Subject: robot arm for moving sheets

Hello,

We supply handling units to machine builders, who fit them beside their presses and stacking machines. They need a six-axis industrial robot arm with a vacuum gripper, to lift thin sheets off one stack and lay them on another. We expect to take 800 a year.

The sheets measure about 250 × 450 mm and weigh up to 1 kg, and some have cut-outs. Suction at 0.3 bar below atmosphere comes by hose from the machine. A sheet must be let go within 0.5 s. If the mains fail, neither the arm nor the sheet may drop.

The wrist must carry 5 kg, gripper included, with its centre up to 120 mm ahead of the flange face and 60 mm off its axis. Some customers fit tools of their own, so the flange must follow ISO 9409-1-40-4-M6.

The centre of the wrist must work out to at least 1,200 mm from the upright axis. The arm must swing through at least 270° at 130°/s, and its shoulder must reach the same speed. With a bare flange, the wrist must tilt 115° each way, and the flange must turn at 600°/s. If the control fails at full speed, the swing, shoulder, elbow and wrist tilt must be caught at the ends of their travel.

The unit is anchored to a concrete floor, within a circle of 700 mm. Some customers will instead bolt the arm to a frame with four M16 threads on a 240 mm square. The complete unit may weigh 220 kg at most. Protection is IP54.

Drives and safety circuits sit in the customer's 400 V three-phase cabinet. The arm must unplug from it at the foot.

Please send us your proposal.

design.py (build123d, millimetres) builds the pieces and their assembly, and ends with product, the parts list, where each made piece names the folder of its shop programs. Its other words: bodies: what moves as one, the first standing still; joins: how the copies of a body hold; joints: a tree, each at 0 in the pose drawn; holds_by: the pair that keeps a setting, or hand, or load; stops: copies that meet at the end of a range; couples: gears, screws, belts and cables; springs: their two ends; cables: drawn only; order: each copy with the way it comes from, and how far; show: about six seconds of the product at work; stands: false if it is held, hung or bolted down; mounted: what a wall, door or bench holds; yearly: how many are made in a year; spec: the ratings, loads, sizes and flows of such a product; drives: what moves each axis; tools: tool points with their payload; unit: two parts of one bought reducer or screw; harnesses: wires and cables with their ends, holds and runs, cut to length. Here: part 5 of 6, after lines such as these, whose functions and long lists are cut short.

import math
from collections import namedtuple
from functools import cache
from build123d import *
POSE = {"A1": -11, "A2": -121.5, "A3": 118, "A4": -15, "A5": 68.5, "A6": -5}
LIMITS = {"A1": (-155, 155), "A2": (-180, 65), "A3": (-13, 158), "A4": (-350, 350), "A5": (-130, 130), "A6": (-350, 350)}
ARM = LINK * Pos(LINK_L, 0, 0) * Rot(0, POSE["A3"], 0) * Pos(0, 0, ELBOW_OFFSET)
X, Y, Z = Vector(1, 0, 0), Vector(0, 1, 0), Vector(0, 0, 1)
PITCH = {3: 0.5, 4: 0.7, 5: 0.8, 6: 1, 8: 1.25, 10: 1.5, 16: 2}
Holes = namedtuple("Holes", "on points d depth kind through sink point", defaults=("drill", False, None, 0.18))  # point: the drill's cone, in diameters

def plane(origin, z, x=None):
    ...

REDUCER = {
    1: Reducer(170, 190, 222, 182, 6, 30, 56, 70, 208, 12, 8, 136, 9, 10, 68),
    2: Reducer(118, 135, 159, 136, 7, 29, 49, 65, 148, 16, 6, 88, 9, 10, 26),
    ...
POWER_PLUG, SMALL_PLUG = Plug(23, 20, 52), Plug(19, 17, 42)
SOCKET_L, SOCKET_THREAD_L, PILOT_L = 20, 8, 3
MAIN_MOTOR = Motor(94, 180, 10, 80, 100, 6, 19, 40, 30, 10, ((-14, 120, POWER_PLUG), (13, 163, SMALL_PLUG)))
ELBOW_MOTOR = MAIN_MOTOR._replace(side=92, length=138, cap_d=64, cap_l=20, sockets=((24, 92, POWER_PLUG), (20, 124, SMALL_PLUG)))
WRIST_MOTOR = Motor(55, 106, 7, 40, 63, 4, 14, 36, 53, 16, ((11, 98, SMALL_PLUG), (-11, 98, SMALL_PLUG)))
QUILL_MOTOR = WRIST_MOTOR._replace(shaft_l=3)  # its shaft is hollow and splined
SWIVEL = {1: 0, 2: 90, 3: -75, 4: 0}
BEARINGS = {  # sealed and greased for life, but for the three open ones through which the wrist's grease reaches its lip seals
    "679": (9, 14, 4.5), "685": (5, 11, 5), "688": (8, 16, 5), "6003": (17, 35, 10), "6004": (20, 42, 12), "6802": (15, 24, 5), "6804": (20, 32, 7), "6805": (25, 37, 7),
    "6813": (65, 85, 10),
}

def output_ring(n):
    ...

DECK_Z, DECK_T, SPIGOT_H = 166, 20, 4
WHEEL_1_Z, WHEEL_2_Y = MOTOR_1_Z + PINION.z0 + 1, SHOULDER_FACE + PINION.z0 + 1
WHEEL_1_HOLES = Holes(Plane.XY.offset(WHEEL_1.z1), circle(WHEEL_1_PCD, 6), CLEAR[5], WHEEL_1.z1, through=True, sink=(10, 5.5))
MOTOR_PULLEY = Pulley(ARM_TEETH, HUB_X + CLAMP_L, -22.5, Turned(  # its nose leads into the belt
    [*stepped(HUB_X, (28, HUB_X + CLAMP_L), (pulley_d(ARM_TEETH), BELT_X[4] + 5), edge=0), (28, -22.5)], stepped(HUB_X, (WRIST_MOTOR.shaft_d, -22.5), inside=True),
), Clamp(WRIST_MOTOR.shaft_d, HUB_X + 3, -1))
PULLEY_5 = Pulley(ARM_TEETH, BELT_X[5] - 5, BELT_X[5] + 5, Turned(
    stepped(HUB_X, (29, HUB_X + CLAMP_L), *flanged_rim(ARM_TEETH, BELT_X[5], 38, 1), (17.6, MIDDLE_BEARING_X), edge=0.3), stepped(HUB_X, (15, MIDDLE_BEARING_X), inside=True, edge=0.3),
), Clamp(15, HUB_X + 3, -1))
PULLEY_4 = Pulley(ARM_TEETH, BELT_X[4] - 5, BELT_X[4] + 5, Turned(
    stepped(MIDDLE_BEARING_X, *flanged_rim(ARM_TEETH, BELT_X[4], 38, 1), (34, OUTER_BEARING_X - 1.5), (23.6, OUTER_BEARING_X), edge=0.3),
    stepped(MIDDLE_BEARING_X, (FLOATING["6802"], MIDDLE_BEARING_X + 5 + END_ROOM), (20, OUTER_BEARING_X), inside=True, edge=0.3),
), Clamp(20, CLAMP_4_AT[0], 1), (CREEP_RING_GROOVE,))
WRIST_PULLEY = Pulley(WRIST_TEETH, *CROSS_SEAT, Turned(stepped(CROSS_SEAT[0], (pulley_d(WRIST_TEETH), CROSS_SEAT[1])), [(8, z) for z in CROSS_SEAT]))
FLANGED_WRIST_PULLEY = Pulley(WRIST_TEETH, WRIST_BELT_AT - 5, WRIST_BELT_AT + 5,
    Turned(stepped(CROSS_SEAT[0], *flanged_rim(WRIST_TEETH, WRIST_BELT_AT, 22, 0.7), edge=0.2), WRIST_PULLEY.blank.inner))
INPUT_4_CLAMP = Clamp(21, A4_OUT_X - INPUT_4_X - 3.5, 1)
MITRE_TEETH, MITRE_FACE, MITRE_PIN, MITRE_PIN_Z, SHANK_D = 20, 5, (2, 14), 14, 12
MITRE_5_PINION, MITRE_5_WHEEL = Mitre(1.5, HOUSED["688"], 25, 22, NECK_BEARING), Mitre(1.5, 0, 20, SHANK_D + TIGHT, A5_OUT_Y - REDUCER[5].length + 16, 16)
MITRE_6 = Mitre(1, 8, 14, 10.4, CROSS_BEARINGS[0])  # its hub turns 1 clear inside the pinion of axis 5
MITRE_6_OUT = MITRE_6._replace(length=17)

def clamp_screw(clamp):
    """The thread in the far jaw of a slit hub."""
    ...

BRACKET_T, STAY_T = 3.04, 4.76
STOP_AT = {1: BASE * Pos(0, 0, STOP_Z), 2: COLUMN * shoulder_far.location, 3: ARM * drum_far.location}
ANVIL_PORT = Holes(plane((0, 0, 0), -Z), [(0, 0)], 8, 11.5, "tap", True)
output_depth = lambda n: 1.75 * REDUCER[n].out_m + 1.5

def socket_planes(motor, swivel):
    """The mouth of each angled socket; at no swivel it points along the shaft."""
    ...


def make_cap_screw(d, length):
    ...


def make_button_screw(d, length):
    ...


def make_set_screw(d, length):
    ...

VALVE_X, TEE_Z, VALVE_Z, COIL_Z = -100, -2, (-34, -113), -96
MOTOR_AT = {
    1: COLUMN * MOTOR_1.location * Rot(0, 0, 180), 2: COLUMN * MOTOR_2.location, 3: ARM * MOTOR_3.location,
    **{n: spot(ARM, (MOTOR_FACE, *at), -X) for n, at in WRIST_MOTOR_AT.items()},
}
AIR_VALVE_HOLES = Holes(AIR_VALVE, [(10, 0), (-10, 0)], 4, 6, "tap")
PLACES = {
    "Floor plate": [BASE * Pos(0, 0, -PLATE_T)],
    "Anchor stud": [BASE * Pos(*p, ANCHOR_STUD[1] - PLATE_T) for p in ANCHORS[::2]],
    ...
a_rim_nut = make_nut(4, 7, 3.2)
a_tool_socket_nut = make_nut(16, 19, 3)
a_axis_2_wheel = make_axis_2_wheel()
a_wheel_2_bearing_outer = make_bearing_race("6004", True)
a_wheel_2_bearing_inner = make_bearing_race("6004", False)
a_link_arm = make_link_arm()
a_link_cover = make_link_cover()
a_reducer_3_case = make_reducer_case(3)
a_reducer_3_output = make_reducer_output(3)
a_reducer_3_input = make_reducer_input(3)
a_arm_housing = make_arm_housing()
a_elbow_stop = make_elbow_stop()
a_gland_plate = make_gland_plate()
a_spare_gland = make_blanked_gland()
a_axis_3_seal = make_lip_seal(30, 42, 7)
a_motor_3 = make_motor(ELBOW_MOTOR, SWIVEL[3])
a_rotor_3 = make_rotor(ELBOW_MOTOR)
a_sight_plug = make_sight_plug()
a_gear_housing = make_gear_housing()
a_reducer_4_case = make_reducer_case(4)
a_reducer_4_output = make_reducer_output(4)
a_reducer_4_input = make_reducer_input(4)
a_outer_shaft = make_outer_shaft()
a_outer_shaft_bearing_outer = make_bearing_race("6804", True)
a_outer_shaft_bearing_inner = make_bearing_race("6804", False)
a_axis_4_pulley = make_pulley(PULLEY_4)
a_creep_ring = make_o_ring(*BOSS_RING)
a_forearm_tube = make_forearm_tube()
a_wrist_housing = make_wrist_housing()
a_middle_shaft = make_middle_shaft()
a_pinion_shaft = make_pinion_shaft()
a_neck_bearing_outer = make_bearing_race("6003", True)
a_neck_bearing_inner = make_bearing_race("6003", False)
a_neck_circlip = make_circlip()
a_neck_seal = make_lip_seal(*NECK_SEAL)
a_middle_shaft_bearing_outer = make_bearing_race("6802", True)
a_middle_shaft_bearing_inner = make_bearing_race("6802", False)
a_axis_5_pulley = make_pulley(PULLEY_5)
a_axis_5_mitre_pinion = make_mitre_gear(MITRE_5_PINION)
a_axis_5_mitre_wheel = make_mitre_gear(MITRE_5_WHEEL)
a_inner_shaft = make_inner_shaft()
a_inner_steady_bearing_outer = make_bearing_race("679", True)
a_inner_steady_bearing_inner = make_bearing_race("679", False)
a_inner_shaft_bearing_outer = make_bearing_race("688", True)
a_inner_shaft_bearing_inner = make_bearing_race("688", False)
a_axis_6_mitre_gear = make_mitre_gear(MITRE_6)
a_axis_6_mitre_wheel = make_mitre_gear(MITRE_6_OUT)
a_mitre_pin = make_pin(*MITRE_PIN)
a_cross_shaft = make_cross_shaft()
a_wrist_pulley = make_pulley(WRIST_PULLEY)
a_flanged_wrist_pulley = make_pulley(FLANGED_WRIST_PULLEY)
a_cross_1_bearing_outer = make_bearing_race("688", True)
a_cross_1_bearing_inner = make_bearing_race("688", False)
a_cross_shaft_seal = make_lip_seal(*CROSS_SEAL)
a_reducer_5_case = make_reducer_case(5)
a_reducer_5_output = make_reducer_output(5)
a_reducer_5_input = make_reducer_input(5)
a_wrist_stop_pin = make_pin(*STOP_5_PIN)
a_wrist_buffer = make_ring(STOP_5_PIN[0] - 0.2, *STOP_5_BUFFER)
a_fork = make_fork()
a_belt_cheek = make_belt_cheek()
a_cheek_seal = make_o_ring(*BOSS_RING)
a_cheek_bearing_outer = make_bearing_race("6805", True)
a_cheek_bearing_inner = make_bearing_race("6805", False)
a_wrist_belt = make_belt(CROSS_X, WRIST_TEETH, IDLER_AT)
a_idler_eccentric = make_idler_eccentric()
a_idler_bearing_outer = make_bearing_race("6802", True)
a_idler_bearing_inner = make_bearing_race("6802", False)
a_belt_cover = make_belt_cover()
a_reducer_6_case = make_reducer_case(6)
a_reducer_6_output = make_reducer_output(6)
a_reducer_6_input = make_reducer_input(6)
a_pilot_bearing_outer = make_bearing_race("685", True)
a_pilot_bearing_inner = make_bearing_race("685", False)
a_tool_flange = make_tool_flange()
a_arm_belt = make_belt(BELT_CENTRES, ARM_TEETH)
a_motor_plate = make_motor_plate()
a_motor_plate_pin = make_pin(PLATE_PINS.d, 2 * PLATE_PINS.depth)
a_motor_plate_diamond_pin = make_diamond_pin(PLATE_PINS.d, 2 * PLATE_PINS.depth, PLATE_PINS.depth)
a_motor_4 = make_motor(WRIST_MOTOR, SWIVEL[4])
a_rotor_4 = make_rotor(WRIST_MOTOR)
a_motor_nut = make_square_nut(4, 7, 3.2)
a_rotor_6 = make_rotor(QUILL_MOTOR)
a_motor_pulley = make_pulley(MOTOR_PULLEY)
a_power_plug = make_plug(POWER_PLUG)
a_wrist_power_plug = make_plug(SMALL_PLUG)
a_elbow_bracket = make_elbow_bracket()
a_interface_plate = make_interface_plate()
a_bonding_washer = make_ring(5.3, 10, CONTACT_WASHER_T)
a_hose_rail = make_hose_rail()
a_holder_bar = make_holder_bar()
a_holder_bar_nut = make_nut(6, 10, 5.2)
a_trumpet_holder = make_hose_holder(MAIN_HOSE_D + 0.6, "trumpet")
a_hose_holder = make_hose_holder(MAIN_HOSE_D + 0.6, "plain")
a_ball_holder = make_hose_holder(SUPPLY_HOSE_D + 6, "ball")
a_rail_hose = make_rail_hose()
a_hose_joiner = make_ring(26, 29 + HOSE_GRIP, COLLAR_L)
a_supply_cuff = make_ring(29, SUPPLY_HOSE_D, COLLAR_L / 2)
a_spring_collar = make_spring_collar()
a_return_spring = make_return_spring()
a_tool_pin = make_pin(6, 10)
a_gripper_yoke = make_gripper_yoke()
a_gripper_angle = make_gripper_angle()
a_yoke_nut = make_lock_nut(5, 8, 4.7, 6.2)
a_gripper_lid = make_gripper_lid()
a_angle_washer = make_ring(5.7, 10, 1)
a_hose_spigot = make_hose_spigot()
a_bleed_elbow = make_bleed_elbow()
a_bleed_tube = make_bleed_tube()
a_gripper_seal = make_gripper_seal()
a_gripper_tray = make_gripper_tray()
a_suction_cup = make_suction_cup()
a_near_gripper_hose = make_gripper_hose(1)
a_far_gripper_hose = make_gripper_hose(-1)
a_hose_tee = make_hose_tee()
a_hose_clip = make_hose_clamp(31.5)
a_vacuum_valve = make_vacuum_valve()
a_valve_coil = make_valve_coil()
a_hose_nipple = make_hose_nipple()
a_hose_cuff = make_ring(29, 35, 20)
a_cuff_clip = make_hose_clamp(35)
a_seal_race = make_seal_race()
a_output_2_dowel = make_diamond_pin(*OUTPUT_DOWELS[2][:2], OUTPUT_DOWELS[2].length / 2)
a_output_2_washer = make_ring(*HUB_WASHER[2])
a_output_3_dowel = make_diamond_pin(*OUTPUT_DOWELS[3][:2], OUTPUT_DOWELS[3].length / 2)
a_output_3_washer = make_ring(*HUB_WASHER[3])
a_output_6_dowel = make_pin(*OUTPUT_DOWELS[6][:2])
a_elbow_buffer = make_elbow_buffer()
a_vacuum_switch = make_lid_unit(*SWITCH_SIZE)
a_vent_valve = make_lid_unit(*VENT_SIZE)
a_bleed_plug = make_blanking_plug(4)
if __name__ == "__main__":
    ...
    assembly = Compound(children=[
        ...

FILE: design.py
        *[place * make_cap_screw(10, 40) for place in PLACES["Output 2 screw"]],  # Output 2 screw
        *[place * a_output_2_washer for place in PLACES["Output 2 washer"]],  # Output 2 washer
        *[place * a_output_2_dowel for place in PLACES["Output 2 dowel"]],  # Output 2 dowel
        *[place * a_axis_2_wheel for place in PLACES["Axis 2 wheel"]],  # Axis 2 wheel
        *[place * make_set_screw(5, 8) for place in PLACES["Wheel set screw"]],  # Wheel set screw
        *[place * a_wheel_2_bearing_outer for place in PLACES["Wheel 2 bearing outer"]],  # Wheel 2 bearing outer
        *[place * a_wheel_2_bearing_inner for place in PLACES["Wheel 2 bearing inner"]],  # Wheel 2 bearing inner
        *[place * a_link_arm for place in PLACES["Link arm"]],  # Link arm
        *[place * a_link_cover for place in PLACES["Link cover"]],  # Link cover
        *[place * make_button_screw(4, 10) for place in PLACES["Link cover screw"]],  # Link cover screw
        *[place * a_reducer_3_case for place in PLACES["Reducer 3 case"]],  # Reducer 3 case
        *[place * a_reducer_3_output for place in PLACES["Reducer 3 output"]],  # Reducer 3 output
        *[place * a_reducer_3_input for place in PLACES["Reducer 3 input"]],  # Reducer 3 input
        *[place * make_cap_screw(5, 30) for place in PLACES["Case 3 screw"]],  # Case 3 screw
        *[place * make_cap_screw(8, 40) for place in PLACES["Output 3 screw"]],  # Output 3 screw
        *[place * a_output_3_washer for place in PLACES["Output 3 washer"]],  # Output 3 washer
        *[place * a_output_3_dowel for place in PLACES["Output 3 dowel"]],  # Output 3 dowel
        *[place * a_arm_housing for place in PLACES["Arm housing"]],  # Arm housing
        *[place * a_elbow_stop for place in PLACES["Elbow stop"]],  # Elbow stop
        *[place * make_cap_screw(8, 30) for place in PLACES["Elbow stop screw"]],  # Elbow stop screw
        *[place * a_elbow_buffer for place in PLACES["Elbow buffer"]],  # Elbow buffer
        *[place * a_gland_plate for place in PLACES["Gland plate"]],  # Gland plate
        *[place * make_button_screw(4, 10) for place in PLACES["Gland plate screw"]],  # Gland plate screw
        *[place * a_spare_gland for place in PLACES["Spare gland"]],  # Spare gland
        *[place * a_tool_socket_nut for place in PLACES["Spare gland nut"]],  # Spare gland nut
        *[place * a_axis_3_seal for place in PLACES["Axis 3 seal"]],  # Axis 3 seal
        *[place * a_motor_3 for place in PLACES["Motor 3"]],  # Motor 3
        *[place * a_rotor_3 for place in PLACES["Rotor 3"]],  # Rotor 3
        *[place * make_cap_screw(6, 20) for place in PLACES["Motor 3 screw"]],  # Motor 3 screw
        *[place * make_set_screw(8, 8) for place in PLACES["Key hole plug"]],  # Key hole plug
        *[place * a_sight_plug for place in PLACES["Sight plug"]],  # Sight plug
        *[place * a_gear_housing for place in PLACES["Gear housing"]],  # Gear housing
        *[place * make_cap_screw(4, 18) for place in PLACES["Gear housing screw"]],  # Gear housing screw
        *[place * a_reducer_4_case for place in PLACES["Reducer 4 case"]],  # Reducer 4 case
        *[place * a_reducer_4_output for place in PLACES["Reducer 4 output"]],  # Reducer 4 output
        *[place * a_reducer_4_input for place in PLACES["Reducer 4 input"]],  # Reducer 4 input
        *[place * make_cap_screw(4, 25) for place in PLACES["Case 4 screw"]],  # Case 4 screw
        *[place * a_outer_shaft for place in PLACES["Outer shaft"]],  # Outer shaft
        *[place * make_cap_screw(3, 12) for place in PLACES["Input clamp screw"]],  # Input clamp screw
        *[place * a_outer_shaft_bearing_outer for place in PLACES["Outer shaft bearing outer"]],  # Outer shaft bearing outer
        *[place * a_outer_shaft_bearing_inner for place in PLACES["Outer shaft bearing inner"]],  # Outer shaft bearing inner
        *[place * a_axis_4_pulley for place in PLACES["Axis 4 pulley"]],  # Axis 4 pulley
        *[place * a_creep_ring for place in PLACES["Creep ring"]],  # Creep ring
        *[place * a_forearm_tube for place in PLACES["Forearm tube"]],  # Forearm tube
        *[place * make_cap_screw(5, 20) for place in PLACES["Output 4 screw"]],  # Output 4 screw
        *[place * a_outer_shaft_bearing_outer for place in PLACES["Steady bearing outer"]],  # Steady bearing outer
        *[place * a_outer_shaft_bearing_inner for place in PLACES["Steady bearing inner"]],  # Steady bearing inner
        *[place * a_wrist_housing for place in PLACES["Wrist housing"]],  # Wrist housing
        *[place * make_cap_screw(4, 14) for place in PLACES["Wrist screw"]],  # Wrist screw
        *[place * a_middle_shaft for place in PLACES["Middle shaft"]],  # Middle shaft
        *[place * a_pinion_shaft for place in PLACES["Pinion shaft"]],  # Pinion shaft
        *[place * a_neck_bearing_outer for place in PLACES["Neck bearing outer"]],  # Neck bearing outer
        *[place * a_neck_bearing_inner for place in PLACES["Neck bearing inner"]],  # Neck bearing inner
        *[place * a_neck_circlip for place in PLACES["Neck circlip"]],  # Neck circlip
        *[place * a_seal_race for place in PLACES["Seal race"]],  # Seal race
        *[place * a_neck_seal for place in PLACES["Neck seal"]],  # Neck seal
        *[place * a_middle_shaft_bearing_outer for place in PLACES["Middle shaft bearing outer"]],  # Middle shaft bearing outer
        *[place * a_middle_shaft_bearing_inner for place in PLACES["Middle shaft bearing inner"]],  # Middle shaft bearing inner
        *[place * a_axis_5_pulley for place in PLACES["Axis 5 pulley"]],  # Axis 5 pulley
        *[place * a_axis_5_mitre_pinion for place in PLACES["Axis 5 mitre pinion"]],  # Axis 5 mitre pinion
        *[place * a_axis_5_mitre_wheel for place in PLACES["Axis 5 mitre wheel"]],  # Axis 5 mitre wheel
        *[place * a_inner_shaft for place in PLACES["Inner shaft"]],  # Inner shaft
        *[place * a_inner_steady_bearing_outer for place in PLACES["Inner steady bearing outer"]],  # Inner steady bearing outer
        *[place * a_inner_steady_bearing_inner for place in PLACES["Inner steady bearing inner"]],  # Inner steady bearing inner
        *[place * a_inner_shaft_bearing_outer for place in PLACES["Inner shaft bearing outer"]],  # Inner shaft bearing outer
        *[place * a_inner_shaft_bearing_inner for place in PLACES["Inner shaft bearing inner"]],  # Inner shaft bearing inner
        *[place * a_axis_6_mitre_gear for place in PLACES["Axis 6 mitre gear"]],  # Axis 6 mitre gear
        *[place * a_axis_6_mitre_wheel for place in PLACES["Axis 6 mitre wheel"]],  # Axis 6 mitre wheel
        *[place * a_mitre_pin for place in PLACES["Mitre pin"]],  # Mitre pin
        *[place * a_cross_shaft for place in PLACES["Cross shaft"]],  # Cross shaft
        *[place * a_wrist_pulley for place in PLACES["Wrist pulley"]],  # Wrist pulley
        *[place * a_flanged_wrist_pulley for place in PLACES["Flanged wrist pulley"]],  # Flanged wrist pulley
        *[place * a_cross_1_bearing_outer for place in PLACES["Cross 1 bearing outer"]],  # Cross 1 bearing outer
        *[place * a_cross_1_bearing_inner for place in PLACES["Cross 1 bearing inner"]],  # Cross 1 bearing inner
        *[place * a_cross_1_bearing_outer for place in PLACES["Cross 2 bearing outer"]],  # Cross 2 bearing outer
        *[place * a_cross_1_bearing_inner for place in PLACES["Cross 2 bearing inner"]],  # Cross 2 bearing inner
        *[place * a_cross_1_bearing_outer for place in PLACES["Mitre bearing outer"]],  # Mitre bearing outer
        *[place * a_cross_1_bearing_inner for place in PLACES["Mitre bearing inner"]],  # Mitre bearing inner
        *[place * a_cross_shaft_seal for place in PLACES["Cross shaft seal"]],  # Cross shaft seal
        *[place * a_reducer_5_case for place in PLACES["Reducer 5 case"]],  # Reducer 5 case
        *[place * a_reducer_5_output for place in PLACES["Reducer 5 output"]],  # Reducer 5 output
        *[place * a_reducer_5_input for place in PLACES["Reducer 5 input"]],  # Reducer 5 input
        *[place * make_cap_screw(3, 18) for place in PLACES["Case 5 screw"]],  # Case 5 screw
        *[place * a_wrist_stop_pin for place in PLACES["Wrist stop pin"]],  # Wrist stop pin
        *[place * a_wrist_buffer for place in PLACES["Wrist buffer"]],  # Wrist buffer
        *[place * a_fork for place in PLACES["Fork"]],  # Fork
        *[place * make_cap_screw(4, 12) for place in PLACES["Output 5 screw"]],  # Output 5 screw
        *[place * make_button_screw(6, 10) for place in PLACES["Oil plug"]],  # Oil plug
        *[place * make_cap_screw(4, 6) for place in PLACES["Gauge cap"]],  # Gauge cap
        *[place * a_belt_cheek for place in PLACES["Belt cheek"]],  # Belt cheek
        *[place * a_cheek_seal for place in PLACES["Cheek seal"]],  # Cheek seal
        *[place * a_cheek_bearing_outer for place in PLACES["Cheek bearing outer"]],  # Cheek bearing outer
        *[place * a_cheek_bearing_inner for place in PLACES["Cheek bearing inner"]],  # Cheek bearing inner
        *[place * make_cap_screw(4, 20) for place in PLACES["Cheek screw"]],  # Cheek screw
        *[place * a_wrist_belt for place in PLACES["Wrist belt"]],  # Wrist belt
        *[place * a_idler_eccentric for place in PLACES["Idler eccentric"]],  # Idler eccentric
        *[place * a_idler_bearing_outer for place in PLACES["Idler bearing outer"]],  # Idler bearing outer
        *[place * a_idler_bearing_inner for place in PLACES["Idler bearing inner"]],  # Idler bearing inner
        *[place * make_cap_screw(4, 14) for place in PLACES["Idler screw"]],  # Idler screw
        *[place * a_belt_cover for place in PLACES["Belt cover"]],  # Belt cover
        *[place * make_button_screw(3, 8) for place in PLACES["Belt cover screw"]],  # Belt cover screw
        *[place * a_reducer_6_case for place in PLACES["Reducer 6 case"]],  # Reducer 6 case
        *[place * a_reducer_6_output for place in PLACES["Reducer 6 output"]],  # Reducer 6 output
        *[place * make_set_screw(8, 8) for place in PLACES["Output 6 plug"]],  # Output 6 plug
        *[place * a_reducer_6_input for place in PLACES["Reducer 6 input"]],  # Reducer 6 input
        *[place * a_pilot_bearing_outer for place in PLACES["Pilot bearing outer"]],  # Pilot bearing outer
        *[place * a_pilot_bearing_inner for place in PLACES["Pilot bearing inner"]],  # Pilot bearing inner
        *[place * make_cap_screw(3, 22) for place in PLACES["Case 6 screw"]],  # Case 6 screw
        *[place * a_tool_flange for place in PLACES["Tool flange"]],  # Tool flange
        *[place * make_cap_screw(3, 10) for place in PLACES["Output 6 screw"]],  # Output 6 screw
        *[place * a_output_6_dowel for place in PLACES["Output 6 dowel"]],  # Output 6 dowel
        *[place * a_arm_belt for place in PLACES["Arm belt"]],  # Arm belt
        *[place * a_motor_plate for place in PLACES["Motor plate"]],  # Motor plate
        *[place * a_motor_plate_pin for place in PLACES["Motor plate pin"]],  # Motor plate pin
        *[place * a_motor_plate_diamond_pin for place in PLACES["Motor plate diamond pin"]],  # Motor plate diamond pin
        *[place * make_cap_screw(4, 14) for place in PLACES["Motor plate screw"]],  # Motor plate screw
        *[place * a_motor_4 for place in PLACES["Motor 4"]],  # Motor 4
        *[place * a_rotor_4 for place in PLACES["Rotor 4"]],  # Rotor 4
        *[place * make_cap_screw(4, 16) for place in PLACES["Motor 4 screw"]],  # Motor 4 screw
        *[place * a_motor_4 for place in PLACES["Motor 5"]],  # Motor 5
        *[place * a_rotor_4 for place in PLACES["Rotor 5"]],  # Rotor 5
        *[place * make_cap_screw(4, 16) for place in PLACES["Motor 5 screw"]],  # Motor 5 screw
        *[place * a_motor_nut for place in PLACES["Motor nut"]],  # Motor nut
        *[place * a_motor_4 for place in PLACES["Motor 6"]],  # Motor 6
        *[place * a_rotor_6 for place in PLACES["Rotor 6"]],  # Rotor 6
        *[place * make_cap_screw(4, 16) for place in PLACES["Motor 6 screw"]],  # Motor 6 screw
        *[place * a_motor_pulley for place in PLACES["Motor pulley"]],  # Motor pulley
        *[place * make_cap_screw(3, 12) for place in PLACES["Pulley clamp screw"]],  # Pulley clamp screw
        *[place * a_power_plug for place in PLACES["Power plug"]],  # Power plug
        *[place * a_wrist_power_plug for place in PLACES["Wrist power plug"]],  # Wrist power plug
        *[place * a_wrist_power_plug for place in PLACES["Resolver plug"]],  # Resolver plug
        *[place * a_elbow_bracket for place in PLACES["Elbow bracket"]],  # Elbow bracket
        *[place * a_interface_plate for place in PLACES["Interface plate"]],  # Interface plate
        *[place * make_button_screw(3, 6) for place in PLACES["Interface screw"]],  # Interface screw
        *[place * make_cap_screw(6, 16) for place in PLACES["Side screw"]],  # Side screw
        *[place * a_bonding_washer for place in PLACES["Bonding washer"]],  # Bonding washer
        *[place * make_cap_screw(5, 8) for place in PLACES["Bonding screw"]],  # Bonding screw
        *[place * a_hose_rail for place in PLACES["Hose rail"]],  # Hose rail
        *[place * make_button_screw(8, 20) for place in PLACES["Rail screw"]],  # Rail screw
        *[place * a_holder_bar for place in PLACES["Holder bar"]],  # Holder bar
        *[place * make_button_screw(6, 20) for place in PLACES["Holder bar screw"]],  # Holder bar screw
        *[place * a_holder_bar_nut for place in PLACES["Holder bar nut"]],  # Holder bar nut
        *[place * a_trumpet_holder for place in PLACES["Trumpet holder"]],  # Trumpet holder
        *[place * a_hose_holder for place in PLACES["Hose holder"]],  # Hose holder
        *[place * a_ball_holder for place in PLACES["Ball holder"]],  # Ball holder
        *[place * make_cap_screw(5, 14) for place in PLACES["Hose holder screw"]],  # Hose holder screw
        *[place * a_rail_hose for place in PLACES["Rail hose"]],  # Rail hose
        *[place * a_hose_joiner for place in PLACES["Hose joiner"]],  # Hose joiner
        *[place * a_supply_cuff for place in PLACES["Supply cuff"]],  # Supply cuff
        *[place * a_spring_collar for place in PLACES["Spring collar"]],  # Spring collar
        *[place * a_return_spring for place in PLACES["Return spring"]],  # Return spring
        *[place * a_tool_pin for place in PLACES["Tool pin"]],  # Tool pin
        *[place * a_gripper_yoke for place in PLACES["Gripper yoke"]],  # Gripper yoke
        *[place * make_cap_screw(6, 10) for place in PLACES["Tool screw"]],  # Tool screw
        *[place * a_gripper_angle for place in PLACES["Gripper angle"]],  # Gripper angle
        *[place * make_cap_screw(5, 16) for place in PLACES["Yoke screw"]],  # Yoke screw
        *[place * a_yoke_nut for place in PLACES["Yoke nut"]],  # Yoke nut
        *[place * a_gripper_lid for place in PLACES["Gripper lid"]],  # Gripper lid
        *[place * a_angle_washer for place in PLACES["Angle washer"]],  # Angle washer
        *[place * make_cap_screw(5, 16) for place in PLACES["Angle screw"]],  # Angle screw
        *[place * a_yoke_nut for place in PLACES["Angle nut"]],  # Angle nut
        *[place * a_hose_spigot for place in PLACES["Hose spigot"]],  # Hose spigot
        *[place * make_cap_screw(4, 8) for place in PLACES["Spigot screw"]],  # Spigot screw
        *[place * a_bleed_elbow for place in PLACES["Bleed elbow"]],  # Bleed elbow
        *[place * a_bleed_tube for place in PLACES["Bleed tube"]],  # Bleed tube
        *[place * a_bleed_plug for place in PLACES["Bleed plug"]],  # Bleed plug
        *[place * a_vent_valve for place in PLACES["Vent valve"]],  # Vent valve
        *[place * a_vacuum_switch for place in PLACES["Vacuum switch"]],  # Vacuum switch
        *[place * a_gripper_seal for place in PLACES["Gripper seal"]],  # Gripper seal
        *[place * a_gripper_tray for place in PLACES["Gripper tray"]],  # Gripper tray
        *[place * make_cap_screw(4, 20) for place in PLACES["Rim screw"]],  # Rim screw
        *[place * a_rim_nut for place in PLACES["Rim nut"]],  # Rim nut
        *[place * a_suction_cup for place in PLACES["Suction cup"]],  # Suction cup
        *[place * a_near_gripper_hose for place in PLACES["Near gripper hose"]],  # Near gripper hose
        *[place * a_far_gripper_hose for place in PLACES["Far gripper hose"]],  # Far gripper hose
        *[place * a_hose_tee for place in PLACES["Hose tee"]],  # Hose tee
        *[place * a_hose_clip for place in PLACES["Hose clip"]],  # Hose clip
        *[place * a_vacuum_valve for place in PLACES["Vacuum valve"]],  # Vacuum valve
        *[place * a_valve_coil for place in PLACES["Valve coil"]],  # Valve coil
        *[place * a_hose_nipple for place in PLACES["Hose nipple"]],  # Hose nipple
        *[place * a_hose_cuff for place in PLACES["Hose cuff"]],  # Hose cuff
        *[place * a_cuff_clip for place in PLACES["Cuff clip"]],  # Cuff clip
    ])


# ---------------------------------------------------------------- the product
ORANGE, BLACK, BLACKENED, HOSE_GREY = "#d9591a paint", "#17171a paint", "blackened steel", "#77777d plastic"
RATIO = {1: 32.54, 2: 41, 3: 81, 4: 80, 5: 80, 6: 50}
REDUCER_SOLD = {
    1: ("hollow cycloidal reducer with main bearings and seals, 490 N m, 32.54:1", 14600), 2: ("cycloidal reducer with main bearings and seals, 412 N m, 41:1", 6900),
    3: ("cycloidal reducer with main bearings and seals, 245 N m, 81:1", 4200), 4: ("hollow-shaft strain wave reducer with all its bearings, size 20, 44 N m, 80:1", 1400),
    5: ("high-torque strain wave reducer with cross-roller bearing, input bearings and seals, size 17, 29 N m, 80:1", 700),
    6: ("flat strain wave reducer with cross-roller bearing and seal, size 17, 11 N m, 50:1", 460),
}
MOTOR_SOLD = {
    MAIN_MOTOR: ("servo motor 400 V 1.5 kW, 4.8 N m, 4.5 A, with FKM shaft seal, resolver and 24 V holding brake of 9 N m", 7200),
    ELBOW_MOTOR: ("servo motor 400 V 1 kW, 3.2 N m, 3 A, with resolver and 24 V holding brake of 4.5 N m", 5400),
    WRIST_MOTOR: ("servo motor 400 V 0.4 kW, 0.6 N m, 1.4 A, with resolver and 24 V holding brake of 1 N m", 1400),
    QUILL_MOTOR: ("servo motor 400 V 0.4 kW, 0.6 N m, 1.4 A, with splined hollow shaft, resolver and 24 V holding brake of 1 N m", 1400),
}


def every(*names):
    return [copy for name in names for copy in ([f"{name}-{k + 1}" for k in range(len(PLACES[name]))] if name in PLACES else [name])]


def place_of(copy):
    name, _, number = copy.rpartition("-")
    return PLACES[name][int(number) - 1]


def listed(vector):
    return [round(v, 4) + 0.0 for v in vector]


def point(frame, *at):
    return listed((frame * Pos(*at)).position) if at else listed(frame.position)


def heading(frame, way=Z, length=1):
    return listed(((frame * Pos(Vector(way))).position - frame.position).normalized() * length)


def thread(male, d, pitch, on, length, at=(0, 0)):
    return {"male": male, "d": d, "pitch": pitch, "from": point(on.location, *at, 0), "to": point(on.location, *at, length)}


def tapped(holes):
    return [thread(False, holes.d, PITCH[holes.d], holes.on, -holes.depth, p) for p in holes.points]


def unit(name, finish, grams, threads=(), **more):
    return {"bought": name, "finish": finish, "grams": round(grams, 1), **({"threads": list(threads)} if threads else {}), **more}


def bearing(name):
    grams = {"6813": 128, "679": 2}.get(name)
    return unit("sealed ball bearing {}, {} x {} x {}".format(name, *BEARINGS[name]), "steel", grams / 2) if grams else {"bought": f"BEARING {name}"}


def open_bearing(name, grams):
    return unit("open ball bearing {}, {} x {} x {}".format(name, *BEARINGS[name]), "steel", grams / 2)


def reducer_part(n, part, threads=()):
    share = {"case": 0.28, "output": 0.66, "input": 0.06}[part]
    return unit(REDUCER_SOLD[n][0], ORANGE if n > 1 and part == "case" else "steel", REDUCER_SOLD[n][1] * share, threads)


def stator(motor, swivel, threads=()):
    sockets = [thread(True, plug.thread, 1, mouth, SOCKET_THREAD_L) for (*_, plug), mouth in zip(motor.sockets, socket_planes(motor, swivel))]
    return unit(MOTOR_SOLD[motor][0], "#202124 paint", 0.8 * MOTOR_SOLD[motor][1], [*sockets, *threads])


def rotor(motor):
    return unit(MOTOR_SOLD[motor][0], "steel", 0.2 * MOTOR_SOLD[motor][1])


def mitre(gear, grams):
    seat = f"bore {gear.bore:.0f}" if gear.bore else f"shank {SHANK_D}"
    return unit(f"hardened mitre gear, module {gear.module}, {MITRE_TEETH} teeth, {seat}, {gear.length:g} long", "steel", grams)


def toothed_pulley(pulley, kind, grams):
    return unit(f"toothed pulley 3M, {pulley.teeth} teeth, {kind}", "aluminium", grams, tapped(clamp_screw(pulley.clamp)) if pulley.clamp else ())


def fit(names, travel=40, way=Z):
    """Steps that bring copies in along an axis of their own; those that come the same way share a step."""
    steps = {}
    for copy in every(*[names] if isinstance(names, str) else names):
        steps.setdefault(tuple(heading(place_of(copy), way)), []).append(copy)
    return [{"put": copies, "from": list(direction), "travel": travel} for direction, copies in steps.items()]


def races(name, travel=40, way=Z, number=1):
    return fit([f"{name} outer-{number}", f"{name} inner-{number}"], travel, way)


def built(name, first, steps, frame, way, travel):
    """A group that is built aside on its first copies, and then fitted."""
    return [{"group": name, "steps": [{"put": every(*first)}, *steps]}, {"put": [f"@{name}"], "from": heading(frame, way), "travel": travel}]


def reducer(n):
    return [f"Reducer {n} case", f"Reducer {n} output", f"Reducer {n} input"]


def motor_steps(n, *steps):
    return [*built(f"motor {n}", [f"Motor {n}", f"Rotor {n}", *every("Motor shaft seal")[n - 1:n]], steps, MOTOR_AT[n], Z, 90), *fit(f"Motor {n} screw", 200)]


def pocketed(name, back):
    """Screws that are laid into their pocket from the side, and then go along the forearm; a ball-end bit reaches them at under 20 degrees."""
    outward = lambda p: heading(ARM, (0, p.Y, p.Z), 30)
    return [{"put": [copy], "path": [heading(ARM, -X, back), outward((ARM.inverse() * place_of(copy)).position)]} for copy in every(name)]


def edged_in(copy, lift, frame, side):
    """A copy that comes from the side, and then goes down its own axis."""
    return {"put": [copy], "path": [heading(place_of(copy), Z, lift), heading(frame, side, 130)]}


def stop_steps(n, name):
    return [*built(name.lower(), [name], fit(every("Buffer", "Elbow buffer")[2 * n - 2:2 * n]), STOP_AT[n], Z, 120), *fit(f"{name} screw", 120)]


def slipped_on(belt):
    return {"put": [belt], "in_place": "threaded"}  # a belt is bent over its pulley's flange


def hinge(name, on, moves, frame, way=Z):
    limits = {"range": [limit - POSE[name] for limit in LIMITS[name]]} if name in LIMITS else {}
    return {"name": name, "type": "hinge", "on": on, "moves": moves, "at": point(frame), "axis": heading(frame, way), **limits}


def pressed(name, housing=None, shaft=None):
    return [[ring, seat, "press"] for side, seat in (("outer", housing), ("inner", shaft)) if seat for ring in every(f"{name} {side}")]


PIECES = {
    "Floor plate": {"folder": "floor_plate", "material": "mild steel S235", "finish": "#a9a79c paint"},
    "Anchor stud": {"bought": "ROD M8x40", "hosted": True},
    "Anchor washer": unit("hardened washer DIN 6340, 8.4 x 23 x 4", "zinc steel", 11),
    "Anchor nut": {"bought": "ISO4032 M8"},
    "Locating pin": {"bought": "ISO2338 8x30"},
    "Diamond pin": unit("hardened diamond locating pin, 8 x 30, head f7, shank p6", "steel", 10.2),
    "Base": {"folder": "base", "material": "ductile iron", "finish": BLACK},
    "Foot washer": {"bought": "ISO7089 M16"},
    "Foot bolt": {"bought": "ISO4017 M16x45"},
    "Eye bolt": unit("eye bolt DIN 580 M8", "zinc steel", 60, [thread(True, 8, PITCH[8], Plane.XY, -11)]),
    "Earth screw": {"bought": "ISO4762 M6x10"},
    "Near base cover": {"folder": "near_base_cover", "material": "steel DC01", "finish": BLACK},
    "Far base cover": {"folder": "far_base_cover", "material": "steel DC01", "finish": BLACK},
    "Base cover screw": {"bought": "ISO7380 M5x10"},
    "Connector hood": {"folder": "connector_hood", "material": "steel DC01", "finish": BLACK},
    "Box frame": {"folder": "box_frame", "material": "steel DC01", "finish": BLACK},
    "Hood screw": {"bought": "ISO4762 M4x18"},
    "Entry grommet": unit("split multi-cable grommet for a 37 hole, IP54", "black rubber", 7, material="rubber NBR"),
    "Stop plate": {"folder": "stop_plate", "material": "structural steel S355", "finish": BLACK},
    "Stop plate screw": {"bought": "ISO4762 M8x25"},
    "Buffer": {"folder": "buffer", "material": "rubber", "finish": "black rubber"},
    "Connector panel": {"folder": "connector_panel", "material": "steel DC01", "finish": BLACK},
    "Panel gasket": {"folder": "panel_gasket", "material": "foam", "finish": "black rubber"},
    "Clinch nut": {"bought": "CLINCH M4"},
    "Panel screw": {"bought": "ISO7380 M4x10", "finish": BLACKENED},
    "Panel earth screw": {"bought": "ISO4762 M4x6", "finish": "zinc steel"},
    "Roof earth screw": {"bought": "ISO7380 M4x10", "finish": "zinc steel"},
    "Roof earth nut": {"bought": "ISO4032 M4"},
    "Motor socket": unit("heavy-duty bulkhead socket, 42 crimp pins, 500 V 10 A", "grey paint", 190),
    "Socket screw": {"bought": "ISO4762 M4x10"},
    "Data socket": unit("M23 panel socket, 12 pins", "nickel", 55, [thread(True, 20, 1.5, Plane.XY, -10)]),
    "Data socket nut": unit("lock nut M20x1.5", "nickel", 6, [thread(False, 20, 1.5, Plane.XY, 3)]),
    "Air fitting": unit("push-in bulkhead fitting M14x1", "nickel", 40, [thread(True, 14, 1, Plane.XY, -10)]),
    "Air fitting nut": unit("lock nut M14x1", "nickel", 4, [thread(False, 14, 1, Plane.XY, 4)]),
    "Air blanking plug": unit("blanking plug 8 for a push-in fitting, 10 bar", "black plastic", 1.3, material="PA6"),
    "Tool socket": unit("M12 panel socket, 4 pins, 4 A", "nickel", 18, [thread(True, 16, 1.5, Plane.XY, -10), thread(True, 12, 1, Plane.XY.offset(5), 8)]),
    "Tool socket nut": unit("lock nut M16x1.5", "nickel", 2.8, [thread(False, 16, 1.5, Plane.XY, 3)]),
    "Tool plug": unit("angled M12 plug, 4 pins, keyed", "nickel", 20, [thread(False, 12, 1, Plane.XY, 9)]),
    "Earth post": unit("stand-off insulator M6", "red plastic", 25, [thread(False, 6, 1, Plane.XY, 10), thread(False, 6, 1, Plane.XY.offset(22), -10)]),
    "Earth post screw": {"bought": "ISO7380 M6x10"},
    "Earth terminal screw": {"bought": "ISO4762 M6x10"},
    "Standoff": {"bought": "STANDOFF M3x16"},
    "Resolver board": {"folder": "resolver_board", "material": "FR4", "finish": "green plastic"},
    "Board screw": {"bought": "ISO4762 M3x10"},
    "Trunk holder": unit("hinged cable clamp", "black plastic", 14, material="PA6"),
    "Trunk holder screw": {"bought": "ISO4762 M4x12"},
    "Cable tube": {"folder": "cable_tube", "material": "aluminium 6061-T6", "finish": "aluminium"},
    "Cable tube seal": {"bought": "ORING 57x2"},
    "Tube grommet": unit("smooth edge bush for a 48 tube, bore 44", "black plastic", 6, material="PA6"),
    "Reducer 1 case": reducer_part(1, "case"),

    "Reducer 1 output": reducer_part(1, "output", tapped(Holes(plane((0, 0, 0), -Z), output_ring(1), REDUCER[1].out_m, output_depth(1)))),
    "Reducer 1 input": reducer_part(1, "input", tapped(Holes(Plane.XY.offset(WHEEL_1_Z - DECK_Z), WHEEL_1_HOLES.points, 5, 10))),
    "Output 1 screw": {"bought": "ISO4762 M10x35"},
    "Case 1 screw": {"bought": "ISO4762 M8x40"},
    "Axis 1 wheel": {"folder": "axis_1_wheel", "material": "case-hardening steel 16MnCr5", "finish": "steel"},
    "Wheel screw": {"bought": "ISO4762 M5x16"},
    "Wheel 1 bearing outer": bearing("6813"),
    "Wheel 1 bearing inner": bearing("6813"),
    "Axis 1 seal": unit("rotary lip seal 55 x 68 x 8", "black rubber", 17, material="rubber NBR"),
    "Column": {"folder": "column", "material": "aluminium A356", "finish": ORANGE},
    "Stop finger": {"folder": "stop_finger", "material": "structural steel S355", "finish": BLACK},
    "Finger screw": {"bought": "ISO4762 M6x55", "finish": BLACKENED},
    "Shoulder stop": {"folder": "shoulder_stop", "material": "structural steel S355", "finish": BLACK},
    "Shoulder stop screw": {"bought": "ISO4762 M10x25"},
    "Column gauge cap": {"bought": "ISO4762 M4x6", "finish": "zinc steel"},
    "Grease plug": {"bought": "ISO4026 M8x8", "finish": ORANGE},
    "Motor 1": stator(MAIN_MOTOR, SWIVEL[1]),
    "Rotor 1": rotor(MAIN_MOTOR),
    "Motor 1 screw": {"bought": "ISO4762 M6x20"},
    "Motor 2": stator(MAIN_MOTOR, SWIVEL[2], tapped(AIR_VALVE_HOLES)),
    "Rotor 2": rotor(MAIN_MOTOR),
    "Motor 2 screw": {"bought": "ISO4762 M6x20"},
    "Motor shaft seal": unit(MOTOR_SOLD[MAIN_MOTOR][0], "black rubber", 7, material="rubber FKM"),
    "Motor pinion": {"folder": "motor_pinion", "material": "case-hardening steel 16MnCr5", "finish": "steel"},
    "Pinion set screw": {"bought": "ISO4026 M5x6"},
    "Air valve": unit("in-line pneumatic non-return valve with a blanking plug", "#d8d6cc paint", 45),
    "Air valve screw": {"bought": "ISO4762 M4x20"},
    "Cable block": {"folder": "cable_block", "material": "acetal (POM)", "finish": "black plastic"},
    "Cable block screw": {"bought": "ISO4762 M5x50"},
    "Outrigger": {"folder": "outrigger", "material": "mild steel S235", "finish": BLACK},
    "Upright": {"folder": "upright", "material": "mild steel S235", "finish": BLACK},
    "Upright screw": {"bought": "ISO4762 M6x25"},
    "Axis stay": {"folder": "axis_stay", "material": "mild steel S235", "finish": BLACK},
    "Axis stay screw": {"bought": "ISO4762 M5x12"},
    "Axis holder": unit("narrow hinged cable clamp", "black plastic", 13, material="PA6"),
    "Axis holder screw": {"bought": "ISO4762 M4x12"},
    "Conduit holder": unit("hinged conduit clamp", "black plastic", 14, material="PA6"),
    "Sleeve holder": unit("hinged cable clamp 18", "black plastic", 16, material="PA6"),
    "Conduit holder screw": {"bought": "ISO4762 M4x12"},
    "Reducer 2 case": reducer_part(2, "case"),
    "Reducer 2 output": reducer_part(2, "output", tapped(Holes(plane((0, 0, 0), -Z), output_ring(2), REDUCER[2].out_m, output_depth(2)))),
    "Reducer 2 input": reducer_part(2, "input"),
    "Case 2 screw": {"bought": "ISO4762 M6x35"},
    "Output 2 screw": {"bought": "ISO4762 M10x40"},
    "Output 2 washer": unit("hardened washer 10.5 x 22 x 3, 45 HRC", BLACKENED, 6.9),
    "Output 2 dowel": unit("hardened diamond locating pin, 10 x 24, head f7, shank p6", "steel", 12.7),
    "Axis 2 wheel": {"folder": "axis_2_wheel", "material": "case-hardening steel 16MnCr5", "finish": "steel"},
    "Wheel set screw": {"bought": "ISO4026 M5x8"},
    "Wheel 2 bearing outer": bearing("6004"),
    "Wheel 2 bearing inner": bearing("6004"),
    "Link arm": {"folder": "link_arm", "material": "aluminium A356", "finish": ORANGE},
    "Link cover": {"folder": "link_cover", "material": "aluminium 5052-H32", "finish": ORANGE},
    "Link cover screw": {"bought": "ISO7380 M4x10"},
    "Reducer 3 case": reducer_part(3, "case"),
    "Reducer 3 output": reducer_part(3, "output", tapped(Holes(plane((0, 0, 0), -Z), output_ring(3), REDUCER[3].out_m, output_depth(3)))),
    "Reducer 3 input": reducer_part(3, "input"),
    "Case 3 screw": {"bought": "ISO4762 M5x30"},
    "Output 3 screw": {"bought": "ISO4762 M8x40"},
    "Output 3 washer": unit("hardened washer 8.4 x 18 x 3, 45 HRC", BLACKENED, 4.7),
    "Output 3 dowel": unit("hardened diamond locating pin, 8 x 20, head f7, shank p6", "steel", 6.8),
    "Arm housing": {"folder": "arm_housing", "material": "aluminium A356", "finish": ORANGE},
    "Elbow stop": {"folder": "elbow_stop", "material": "structural steel S355", "finish": BLACK},
    "Elbow stop screw": {"bought": "ISO4762 M8x30"},
    "Elbow buffer": {"folder": "elbow_buffer", "material": "rubber", "finish": "black rubber"},
    "Gland plate": {"folder": "gland_plate", "material": "aluminium 5052-H32", "finish": "aluminium"},
    "Gland plate screw": {"bought": "ISO7380 M4x10", "finish": "zinc steel"},
    "Spare gland": unit("cable gland M16x1.5 with a blanking insert", "nickel", 18, [thread(True, 16, 1.5, Plane.XY, -7)]),
    "Spare gland nut": unit("lock nut M16x1.5", "nickel", 2.8, [thread(False, 16, 1.5, Plane.XY, 3)]),
    "Axis 3 seal": unit("rotary lip seal 30 x 42 x 7", "black rubber", 10, material="rubber NBR"),
    "Motor 3": stator(ELBOW_MOTOR, SWIVEL[3]),
    "Rotor 3": rotor(ELBOW_MOTOR),
    "Motor 3 screw": {"bought": "ISO4762 M6x20"},
    "Key hole plug": {"bought": "ISO4026 M8x8"},
    "Sight plug": unit("sealing plug for a 22 hole", "black rubber", 3, material="rubber NBR"),
    "Gear housing": {"folder": "gear_housing", "material": "aluminium 6061-T6", "finish": ORANGE},
    "Gear housing screw": {"bought": "ISO4762 M4x18", "finish": ORANGE},
    "Reducer 4 case": reducer_part(4, "case"),
    "Reducer 4 output": reducer_part(4, "output", tapped(Holes(plane((0, 0, 0), -Z), output_ring(4), REDUCER[4].out_m, output_depth(4)))),
    "Reducer 4 input": reducer_part(4, "input", tapped(clamp_screw(INPUT_4_CLAMP))),
    "Case 4 screw": {"bought": "ISO4762 M4x25", "finish": ORANGE},
    "Outer shaft": {"folder": "outer_shaft", "material": "steel C45", "finish": "steel"},
    "Input clamp screw": {"bought": "ISO4762 M3x12"},
    "Outer shaft bearing outer": bearing("6804"),
    "Outer shaft bearing inner": bearing("6804"),
    "Axis 4 pulley": toothed_pulley(PULLEY_4, "flanged, clamp hub, bore 20 with a grooved bearing seat", 26),
    "Creep ring": {"bought": "ORING 24x1.5"},
    "Forearm tube": {"folder": "forearm_tube", "material": "aluminium A356", "finish": ORANGE},
    "Output 4 screw": {"bought": "ISO4762 M5x20"},
    "Steady bearing outer": bearing("6804"),
    "Steady bearing inner": bearing("6804"),
    "Wrist housing": {"folder": "wrist_housing", "material": "aluminium A356", "finish": ORANGE},
    "Wrist screw": {"bought": "ISO4762 M4x14", "finish": ORANGE},
    "Middle shaft": {"folder": "middle_shaft", "material": "steel C45", "finish": "steel"},
    "Pinion shaft": {"folder": "pinion_shaft", "material": "steel C45", "finish": "steel"},
    "Neck bearing outer": open_bearing("6003", 38),
    "Neck bearing inner": open_bearing("6003", 38),
    "Neck circlip": unit("circlip DIN 472, 35 x 1.5", BLACKENED, 4, material="spring steel", flexible=True),
    "Seal race": unit("seal race 17 x 24 x 20, hardened to 60 HRC and plunge-ground", "steel", 33, material="bearing steel 100Cr6"),
    "Neck seal": unit("rotary lip seal 24 x 35 x 7", "black rubber", 7, material="rubber FKM"),
    "Middle shaft bearing outer": bearing("6802"),
    "Middle shaft bearing inner": bearing("6802"),
    "Axis 5 pulley": toothed_pulley(PULLEY_5, "flanged, clamp hub, bore 15", 30),
    "Axis 5 mitre pinion": mitre(MITRE_5_PINION, 66),
    "Axis 5 mitre wheel": mitre(MITRE_5_WHEEL, 38),
    "Inner shaft": {"folder": "inner_shaft", "material": "steel C45", "finish": "steel"},
    "Inner steady bearing outer": bearing("679"),
    "Inner steady bearing inner": bearing("679"),
    "Inner shaft bearing outer": bearing("688"),
    "Inner shaft bearing inner": bearing("688"),
    "Axis 6 mitre gear": mitre(MITRE_6, 14),
    "Axis 6 mitre wheel": mitre(MITRE_6_OUT, 10),
    "Mitre pin": {"bought": "ISO2338 2x14"},
    "Cross shaft": {"folder": "cross_shaft", "material": "steel C45", "finish": "steel"},
    "Wrist pulley": toothed_pulley(WRIST_PULLEY, "D-bore 8", 5.5),
    "Flanged wrist pulley": toothed_pulley(FLANGED_WRIST_PULLEY, "flanged, D-bore 8", 6),
    "Cross 1 bearing outer": bearing("688"),
    "Cross 1 bearing inner": bearing("688"),
    "Cross 2 bearing outer": bearing("688"),
    "Cross 2 bearing inner": bearing("688"),
    "Mitre bearing outer": open_bearing("688", 3.6),
    "Mitre bearing inner": open_bearing("688", 3.6),
    "Cross shaft seal": unit("rotary lip seal 8 x 14 x 4", "black rubber", 1, material="rubber FKM"),
    "Reducer 5 case": reducer_part(5, "case"),
    "Reducer 5 output": reducer_part(5, "output", tapped(Holes(plane((0, 0, 0), -Z), output_ring(5), REDUCER[5].out_m, output_depth(5)))),
    "Reducer 5 input": reducer_part(5, "input"),
    "Case 5 screw": {"bought": "ISO4762 M3x18"},
    "Wrist stop pin": {"bought": "ISO2338 8x18"},
    "Wrist buffer": unit("polyurethane buffer sleeve 8 x 15 x 7, 90 Shore A", "black rubber", 1.1, material="TPU"),
    "Fork": {"folder": "fork", "material": "aluminium A356", "finish": ORANGE},
    "Output 5 screw": {"bought": "ISO4762 M4x12", "finish": ORANGE},
    "Oil plug": {"bought": "ISO7380 M6x10", "finish": ORANGE},
    "Gauge cap": {"bought": "ISO4762 M4x6", "finish": ORANGE},
    "Belt cheek": {"folder": "belt_cheek", "material": "aluminium 6061-T6", "finish": ORANGE},
    "Cheek seal": {"bought": "ORING 24x1.5"},
    "Cheek bearing outer": bearing("6805"),
    "Cheek bearing inner": bearing("6805"),
    "Cheek screw": {"bought": "ISO4762 M4x20"},
    "Wrist belt": unit("toothed belt 189-3M-9", "black rubber", 5, material="rubber CR"),
    "Idler eccentric": {"folder": "idler_eccentric", "material": "steel C45", "finish": "steel"},
    "Idler bearing outer": bearing("6802"),
    "Idler bearing inner": bearing("6802"),
    "Idler screw": {"bought": "ISO4762 M4x14"},
    "Belt cover": {"folder": "belt_cover", "material": "aluminium 5052-H32", "finish": ORANGE},
    "Belt cover screw": {"bought": "ISO7380 M3x8", "finish": ORANGE},
    "Reducer 6 case": reducer_part(6, "case"),
    "Reducer 6 output": reducer_part(6, "output", tapped(Holes(plane((0, 0, 0), -Z), output_ring(6), REDUCER[6].out_m, output_depth(6))) + tapped(ANVIL_PORT)),
    "Output 6 plug": {"bought": "ISO4026 M8x8"},
    "Reducer 6 input": reducer_part(6, "input"),
    "Pilot bearing outer": bearing("685"),
    "Pilot bearing inner": bearing("685"),
    "Case 6 screw": {"bought": "ISO4762 M3x22", "finish": ORANGE},
    "Tool flange": {"folder": "tool_flange", "material": "steel C45", "finish": "steel"},
    "Output 6 screw": {"bought": "ISO4762 M3x10"},
    "Output 6 dowel": unit("hardened dowel pin ISO 8734, 4 x 12", "steel", 1.2),
    "Arm belt": unit("toothed belt 225-3M-9", "black rubber", 6, material="rubber CR"),
    "Motor plate": {"folder": "motor_plate", "material": "aluminium 6061-T6", "finish": ORANGE},
    "Motor plate pin": {"bought": "ISO2338 4x16"},
    "Motor plate diamond pin": unit("hardened diamond locating pin, 4 x 16, head f7, shank r6", "steel", 1.4),
    "Motor plate screw": {"bought": "ISO4762 M4x14"},
    "Motor 4": stator(WRIST_MOTOR, SWIVEL[4]),
    "Rotor 4": rotor(WRIST_MOTOR),
    "Motor 4 screw": {"bought": "ISO4762 M4x16"},
    "Motor 5": stator(WRIST_MOTOR, SWIVEL[4]),
    "Rotor 5": rotor(WRIST_MOTOR),
    "Motor 5 screw": {"bought": "ISO4762 M4x16"},
    "Motor nut": unit("square nut DIN 557 M4", "zinc steel", 0.9, [thread(False, 4, PITCH[4], Plane.XY, 3.2)]),
    "Motor 6": stator(QUILL_MOTOR, SWIVEL[4]),
    "Rotor 6": rotor(QUILL_MOTOR),
    "Motor 6 screw": {"bought": "ISO4762 M4x16"},
    "Motor pulley": toothed_pulley(MOTOR_PULLEY, "25 wide, clamp hub, bore 14", 57),
    "Pulley clamp screw": {"bought": "ISO4762 M3x12"},
    "Power plug": unit("M23 motor plug, 6 pins, keyed", "nickel", 95, [thread(False, POWER_PLUG.thread, 1, Plane.XY, SOCKET_THREAD_L + 1)]),
    "Wrist power plug": unit("M17 motor plug, 6 pins, keyed", "nickel", 50, [thread(False, SMALL_PLUG.thread, 1, Plane.XY, SOCKET_THREAD_L + 1)]),
    "Resolver plug": unit("M17 signal plug, 9 pins, keyed", "nickel", 50, [thread(False, SMALL_PLUG.thread, 1, Plane.XY, SOCKET_THREAD_L + 1)]),
    "Elbow bracket": {"folder": "elbow_bracket", "material": "mild steel S235", "finish": BLACK},
    "Interface plate": {"folder": "interface_plate", "material": "structural steel S355", "finish": BLACK},
    "Interface screw": {"bought": "ISO7380 M3x6", "finish": "zinc steel"},
    "Side screw": {"bought": "ISO4762 M6x16", "finish": "zinc steel"},
    "Bonding washer": unit("serrated washer DIN 6798 A 5.3, pressed flat", "zinc steel", 0.3),
    "Bonding screw": {"bought": "ISO4762 M5x8", "finish": "zinc steel"},
    "Hose rail": {"folder": "hose_rail", "material": "aluminium 5052-H32", "finish": "#3a3b3d paint"},
    "Rail screw": {"bought": "ISO7380 M8x20"},
    "Holder bar": {"folder": "holder_bar", "material": "structural steel S355", "finish": BLACK},
    "Holder bar screw": {"bought": "ISO7380 M6x20"},
    "Holder bar nut": {"bought": "ISO4032 M6"},
    "Trumpet holder": unit("hinged hose holder with trumpet", "black plastic", 70, material="PA6"),
    "Hose holder": unit("hinged hose guide", "black plastic", 55, material="PA6"),
    "Ball holder": unit("hinged hose holder with ball sleeve", "black plastic", 90, material="PA6"),
    "Hose holder screw": {"bought": "ISO4762 M5x14"},
    "Rail hose": unit("ribbed suction hose 29 x 36", HOSE_GREY, 110, material="TPU"),
    "Hose joiner": unit("barbed hose joiner 29", "black plastic", 5, material="PA6"),
    "Supply cuff": unit("end cuff of the supply hose", "#a9b2de plastic", 5, material="TPU"),
    "Spring collar": unit("split spring collar, a clip on the hose", "black plastic", 14, material="PA6"),
    "Return spring": {"folder": "return_spring", "material": "spring steel", "finish": "steel"},
    "Tool pin": {"bought": "ISO2338 6x10"},
    "Gripper yoke": {"folder": "gripper_yoke", "material": "stainless steel 304", "finish": "stainless steel"},
    "Tool screw": {"bought": "ISO4762 M6x10"},
    "Gripper angle": {"folder": "gripper_angle", "material": "stainless steel 304", "finish": "stainless steel"},
    "Yoke screw": {"bought": "ISO4762 M5x16"},
    "Yoke nut": {"bought": "ISO7040 M5"},
    "Gripper lid": {"folder": "gripper_lid", "material": "aluminium 5052-H32", "finish": "aluminium"},
    "Angle washer": unit("bonded sealing washer M5, 5.7 x 10 x 1", "zinc steel", 0.4),
    "Angle screw": {"bought": "ISO4762 M5x16"},
    "Angle nut": {"bought": "ISO7040 M5"},
    "Hose spigot": {"folder": "hose_spigot", "material": "aluminium 6061-T6", "finish": "aluminium"},
    "Spigot screw": {"bought": "ISO4762 M4x8", "finish": "zinc steel"},
    "Bleed elbow": unit("push-in elbow M6 for 6 tube, bore 3", "nickel", 9, [thread(True, 6, PITCH[6], Plane.XY, -BRACKET_T)]),
    "Bleed tube": unit("PU tube 6 x 4, 48 long", "black plastic", 0.9, material="TPU"),
    "Bleed plug": unit("blanking plug 4 for a PU tube", "black plastic", 0.2, material="PA6"),
    "Vent valve": unit("2/2 solenoid vent valve M6, normally closed, bore 3, 24 V 2.5 W, with leads", "black plastic", 45, [thread(True, 6, PITCH[6], Plane.XY, -BRACKET_T)]),
    "Vacuum switch": unit("vacuum switch M6, closes at 0.2 bar, 24 V 0.1 A, with leads", "nickel", 20, [thread(True, 6, PITCH[6], Plane.XY, -BRACKET_T)]),
    "Gripper seal": unit("O-ring of 3 mm cord, 1190 round", "black rubber", 10, material="rubber NBR"),
    "Gripper tray": {"folder": "gripper_tray", "material": "acetal (POM)", "finish": "#d9d4d0 plastic"},
    "Rim screw": {"bought": "ISO4762 M4x20", "finish": "zinc steel"},
    "Rim nut": {"bought": "ISO4032 M4"},
    "Suction cup": unit("bellows suction cup 11 with push-in stem and restrictor", "#1d3f86 rubber", 1, material="rubber NBR"),
    "Near gripper hose": unit("ribbed suction hose 25 x 31, near side", HOSE_GREY, 80, material="TPU"),
    "Far gripper hose": unit("ribbed suction hose 25 x 31, far side", HOSE_GREY, 80, material="TPU"),
    "Hose tee": unit("hose tee 25 with a male branch", "zinc steel", 90, [thread(True, 30, 1.5, Plane.XY.offset(VALVE_Z[0] - TEE_Z), -12)]),
    "Hose clip": unit("worm-drive hose clip 25-40", "stainless steel", 18),
    "Vacuum valve": unit("2/2 forced-lift solenoid valve for vacuum, normally open, 24 V 8 W, with junction plug", "brass", 620, [thread(False, 30, 1.5, Plane.XY.offset(z), length) for z, length in zip(VALVE_Z, (-13, 13))]),
    "Valve coil": unit("2/2 forced-lift solenoid valve for vacuum, normally open, 24 V 8 W, with junction plug", "black plastic", 70),
    "Hose nipple": unit("hose nipple 29 with a non-return flap", "aluminium", 45, [thread(True, 30, 1.5, Plane.XY, -12)]),
    "Hose cuff": unit("end cuff of the suction hose", HOSE_GREY, 7, material="TPU"),
    "Cuff clip": unit("worm-drive hose clip 30-45", "stainless steel", 19),
}
BODIES = {
    "base": every("Floor plate", "Anchor stud", "Anchor washer", "Anchor nut", "Locating pin", "Diamond pin", "Base", "Foot washer", "Foot bolt", "Eye bolt", "Earth screw", "Near base cover",
        "Far base cover", "Base cover screw", "Connector hood", "Hood screw", "Stop plate", "Stop plate screw", "Connector panel", "Clinch nut", "Panel screw", "Motor socket",
        "Socket screw", "Data socket", "Data socket nut", "Standoff", "Resolver board", "Board screw", "Cable tube", "Cable tube seal", "Reducer 1 output", "Output 1 screw",
        "Air fitting-1", "Air fitting-2", "Air fitting nut-1", "Air fitting nut-2", "Earth post-1", "Earth post screw-1", "Earth terminal screw-1", "Trunk holder-1",
        "Trunk holder screw-1", "Trunk holder screw-2", "Buffer-1", "Buffer-2", "Box frame", "Entry grommet", "Tube grommet", "Panel gasket", "Panel earth screw",
        "Roof earth screw", "Roof earth nut", "Air blanking plug"),
    "arm": every("Tool socket", "Tool socket nut", "Tool plug", "Reducer 3 case", "Case 3 screw", "Arm housing", "Axis 3 seal", "Motor 3", "Motor 3 screw", "Key hole plug",
        "Gear housing", "Gear housing screw", "Reducer 4 case", "Case 4 screw", "Outer shaft bearing outer", "Arm belt", "Motor plate", "Motor plate pin", "Motor plate screw",
        "Motor plate diamond pin", "Motor nut", "Sight plug", "Motor 4",
        "Motor 4 screw", "Motor 5", "Motor 5 screw", "Motor 6", "Motor 6 screw", "Wrist power plug", "Elbow bracket", "Interface plate", "Interface screw", "Side screw", "Hose rail", "Rail screw",
        "Holder bar", "Holder bar screw", "Holder bar nut", "Trumpet holder", "Hose holder", "Ball holder", "Hose holder screw", "Return spring", "Air fitting-3",
        "Air fitting nut-3", "Earth post-2", "Earth post screw-2", "Earth terminal screw-2", "Grease plug-5", "Grease plug-6", "Conduit holder-2", "Conduit holder screw-7",
        "Conduit holder screw-8", "Power plug-3", "Resolver plug-3", "Resolver plug-4", "Resolver plug-5", "Resolver plug-6", "Bonding screw-3", "Bonding screw-4",
        "Bonding washer-3", "Bonding washer-4", "Elbow stop", "Elbow stop screw", "Elbow buffer", "Gland plate", "Gland plate screw", "Spare gland", "Spare gland nut", "Oil plug-2"),
    "column": every("Reducer 1 case", "Case 1 screw", "Wheel 1 bearing outer", "Axis 1 seal", "Column", "Stop finger", "Finger screw", "Motor 1", "Motor 1 screw", "Motor 2", "Motor 2 screw",
        "Motor shaft seal", "Air valve", "Air valve screw", "Cable block", "Cable block screw", "Outrigger", "Upright", "Upright screw", "Reducer 2 case", "Case 2 screw", "Wheel 2 bearing outer",
        "Axis stay", "Axis stay screw", "Axis holder", "Axis holder screw",
        "Trunk holder-2", "Trunk holder screw-3", "Trunk holder screw-4", "Grease plug-1", "Grease plug-2", "Grease plug-3", "Grease plug-4", "Sleeve holder-1",
        "Conduit holder screw-1", "Conduit holder screw-2", "Power plug-1", "Power plug-2", "Resolver plug-1", "Resolver plug-2", "Bonding screw-1", "Bonding screw-2",
        "Bonding washer-1", "Bonding washer-2", "Shoulder stop", "Shoulder stop screw", "Buffer-3", "Buffer-4", "Column gauge cap"),
    "wheel 1": every("Reducer 1 input", "Axis 1 wheel", "Wheel screw", "Wheel 1 bearing inner"),
    "rotor 1": every("Rotor 1", "Motor pinion-1", "Pinion set screw-1"),
    "rotor 2": every("Rotor 2", "Motor pinion-2", "Pinion set screw-2"),
    "link arm": every("Reducer 2 output", "Output 2 screw", "Link arm", "Link cover", "Link cover screw", "Reducer 3 output", "Output 3 screw", "Sleeve holder-2", "Conduit holder-1",
        "Output 2 washer", "Output 2 dowel", "Output 3 washer", "Output 3 dowel", "Conduit holder screw-3", "Conduit holder screw-4", "Conduit holder screw-5", "Conduit holder screw-6"),
    "wheel 2": every("Reducer 2 input", "Axis 2 wheel", "Wheel set screw", "Wheel 2 bearing inner"),
    "rotor 3": every("Reducer 3 input", "Rotor 3"),
    "forearm": every("Reducer 4 output", "Forearm tube", "Output 4 screw", "Steady bearing outer", "Wrist housing", "Wrist screw", "Neck bearing outer", "Neck circlip", "Neck seal",
        "Cross 1 bearing outer", "Mitre bearing outer-1", "Cross shaft seal-1", "Reducer 5 case", "Case 5 screw", "Cheek bearing inner", "Wrist stop pin", "Wrist buffer", "Grease plug-7", "Grease plug-8"),
    "outer shaft": every("Reducer 4 input", "Outer shaft", "Input clamp screw", "Outer shaft bearing inner", "Axis 4 pulley", "Creep ring", "Pulley clamp screw-1", "Middle shaft bearing outer"),
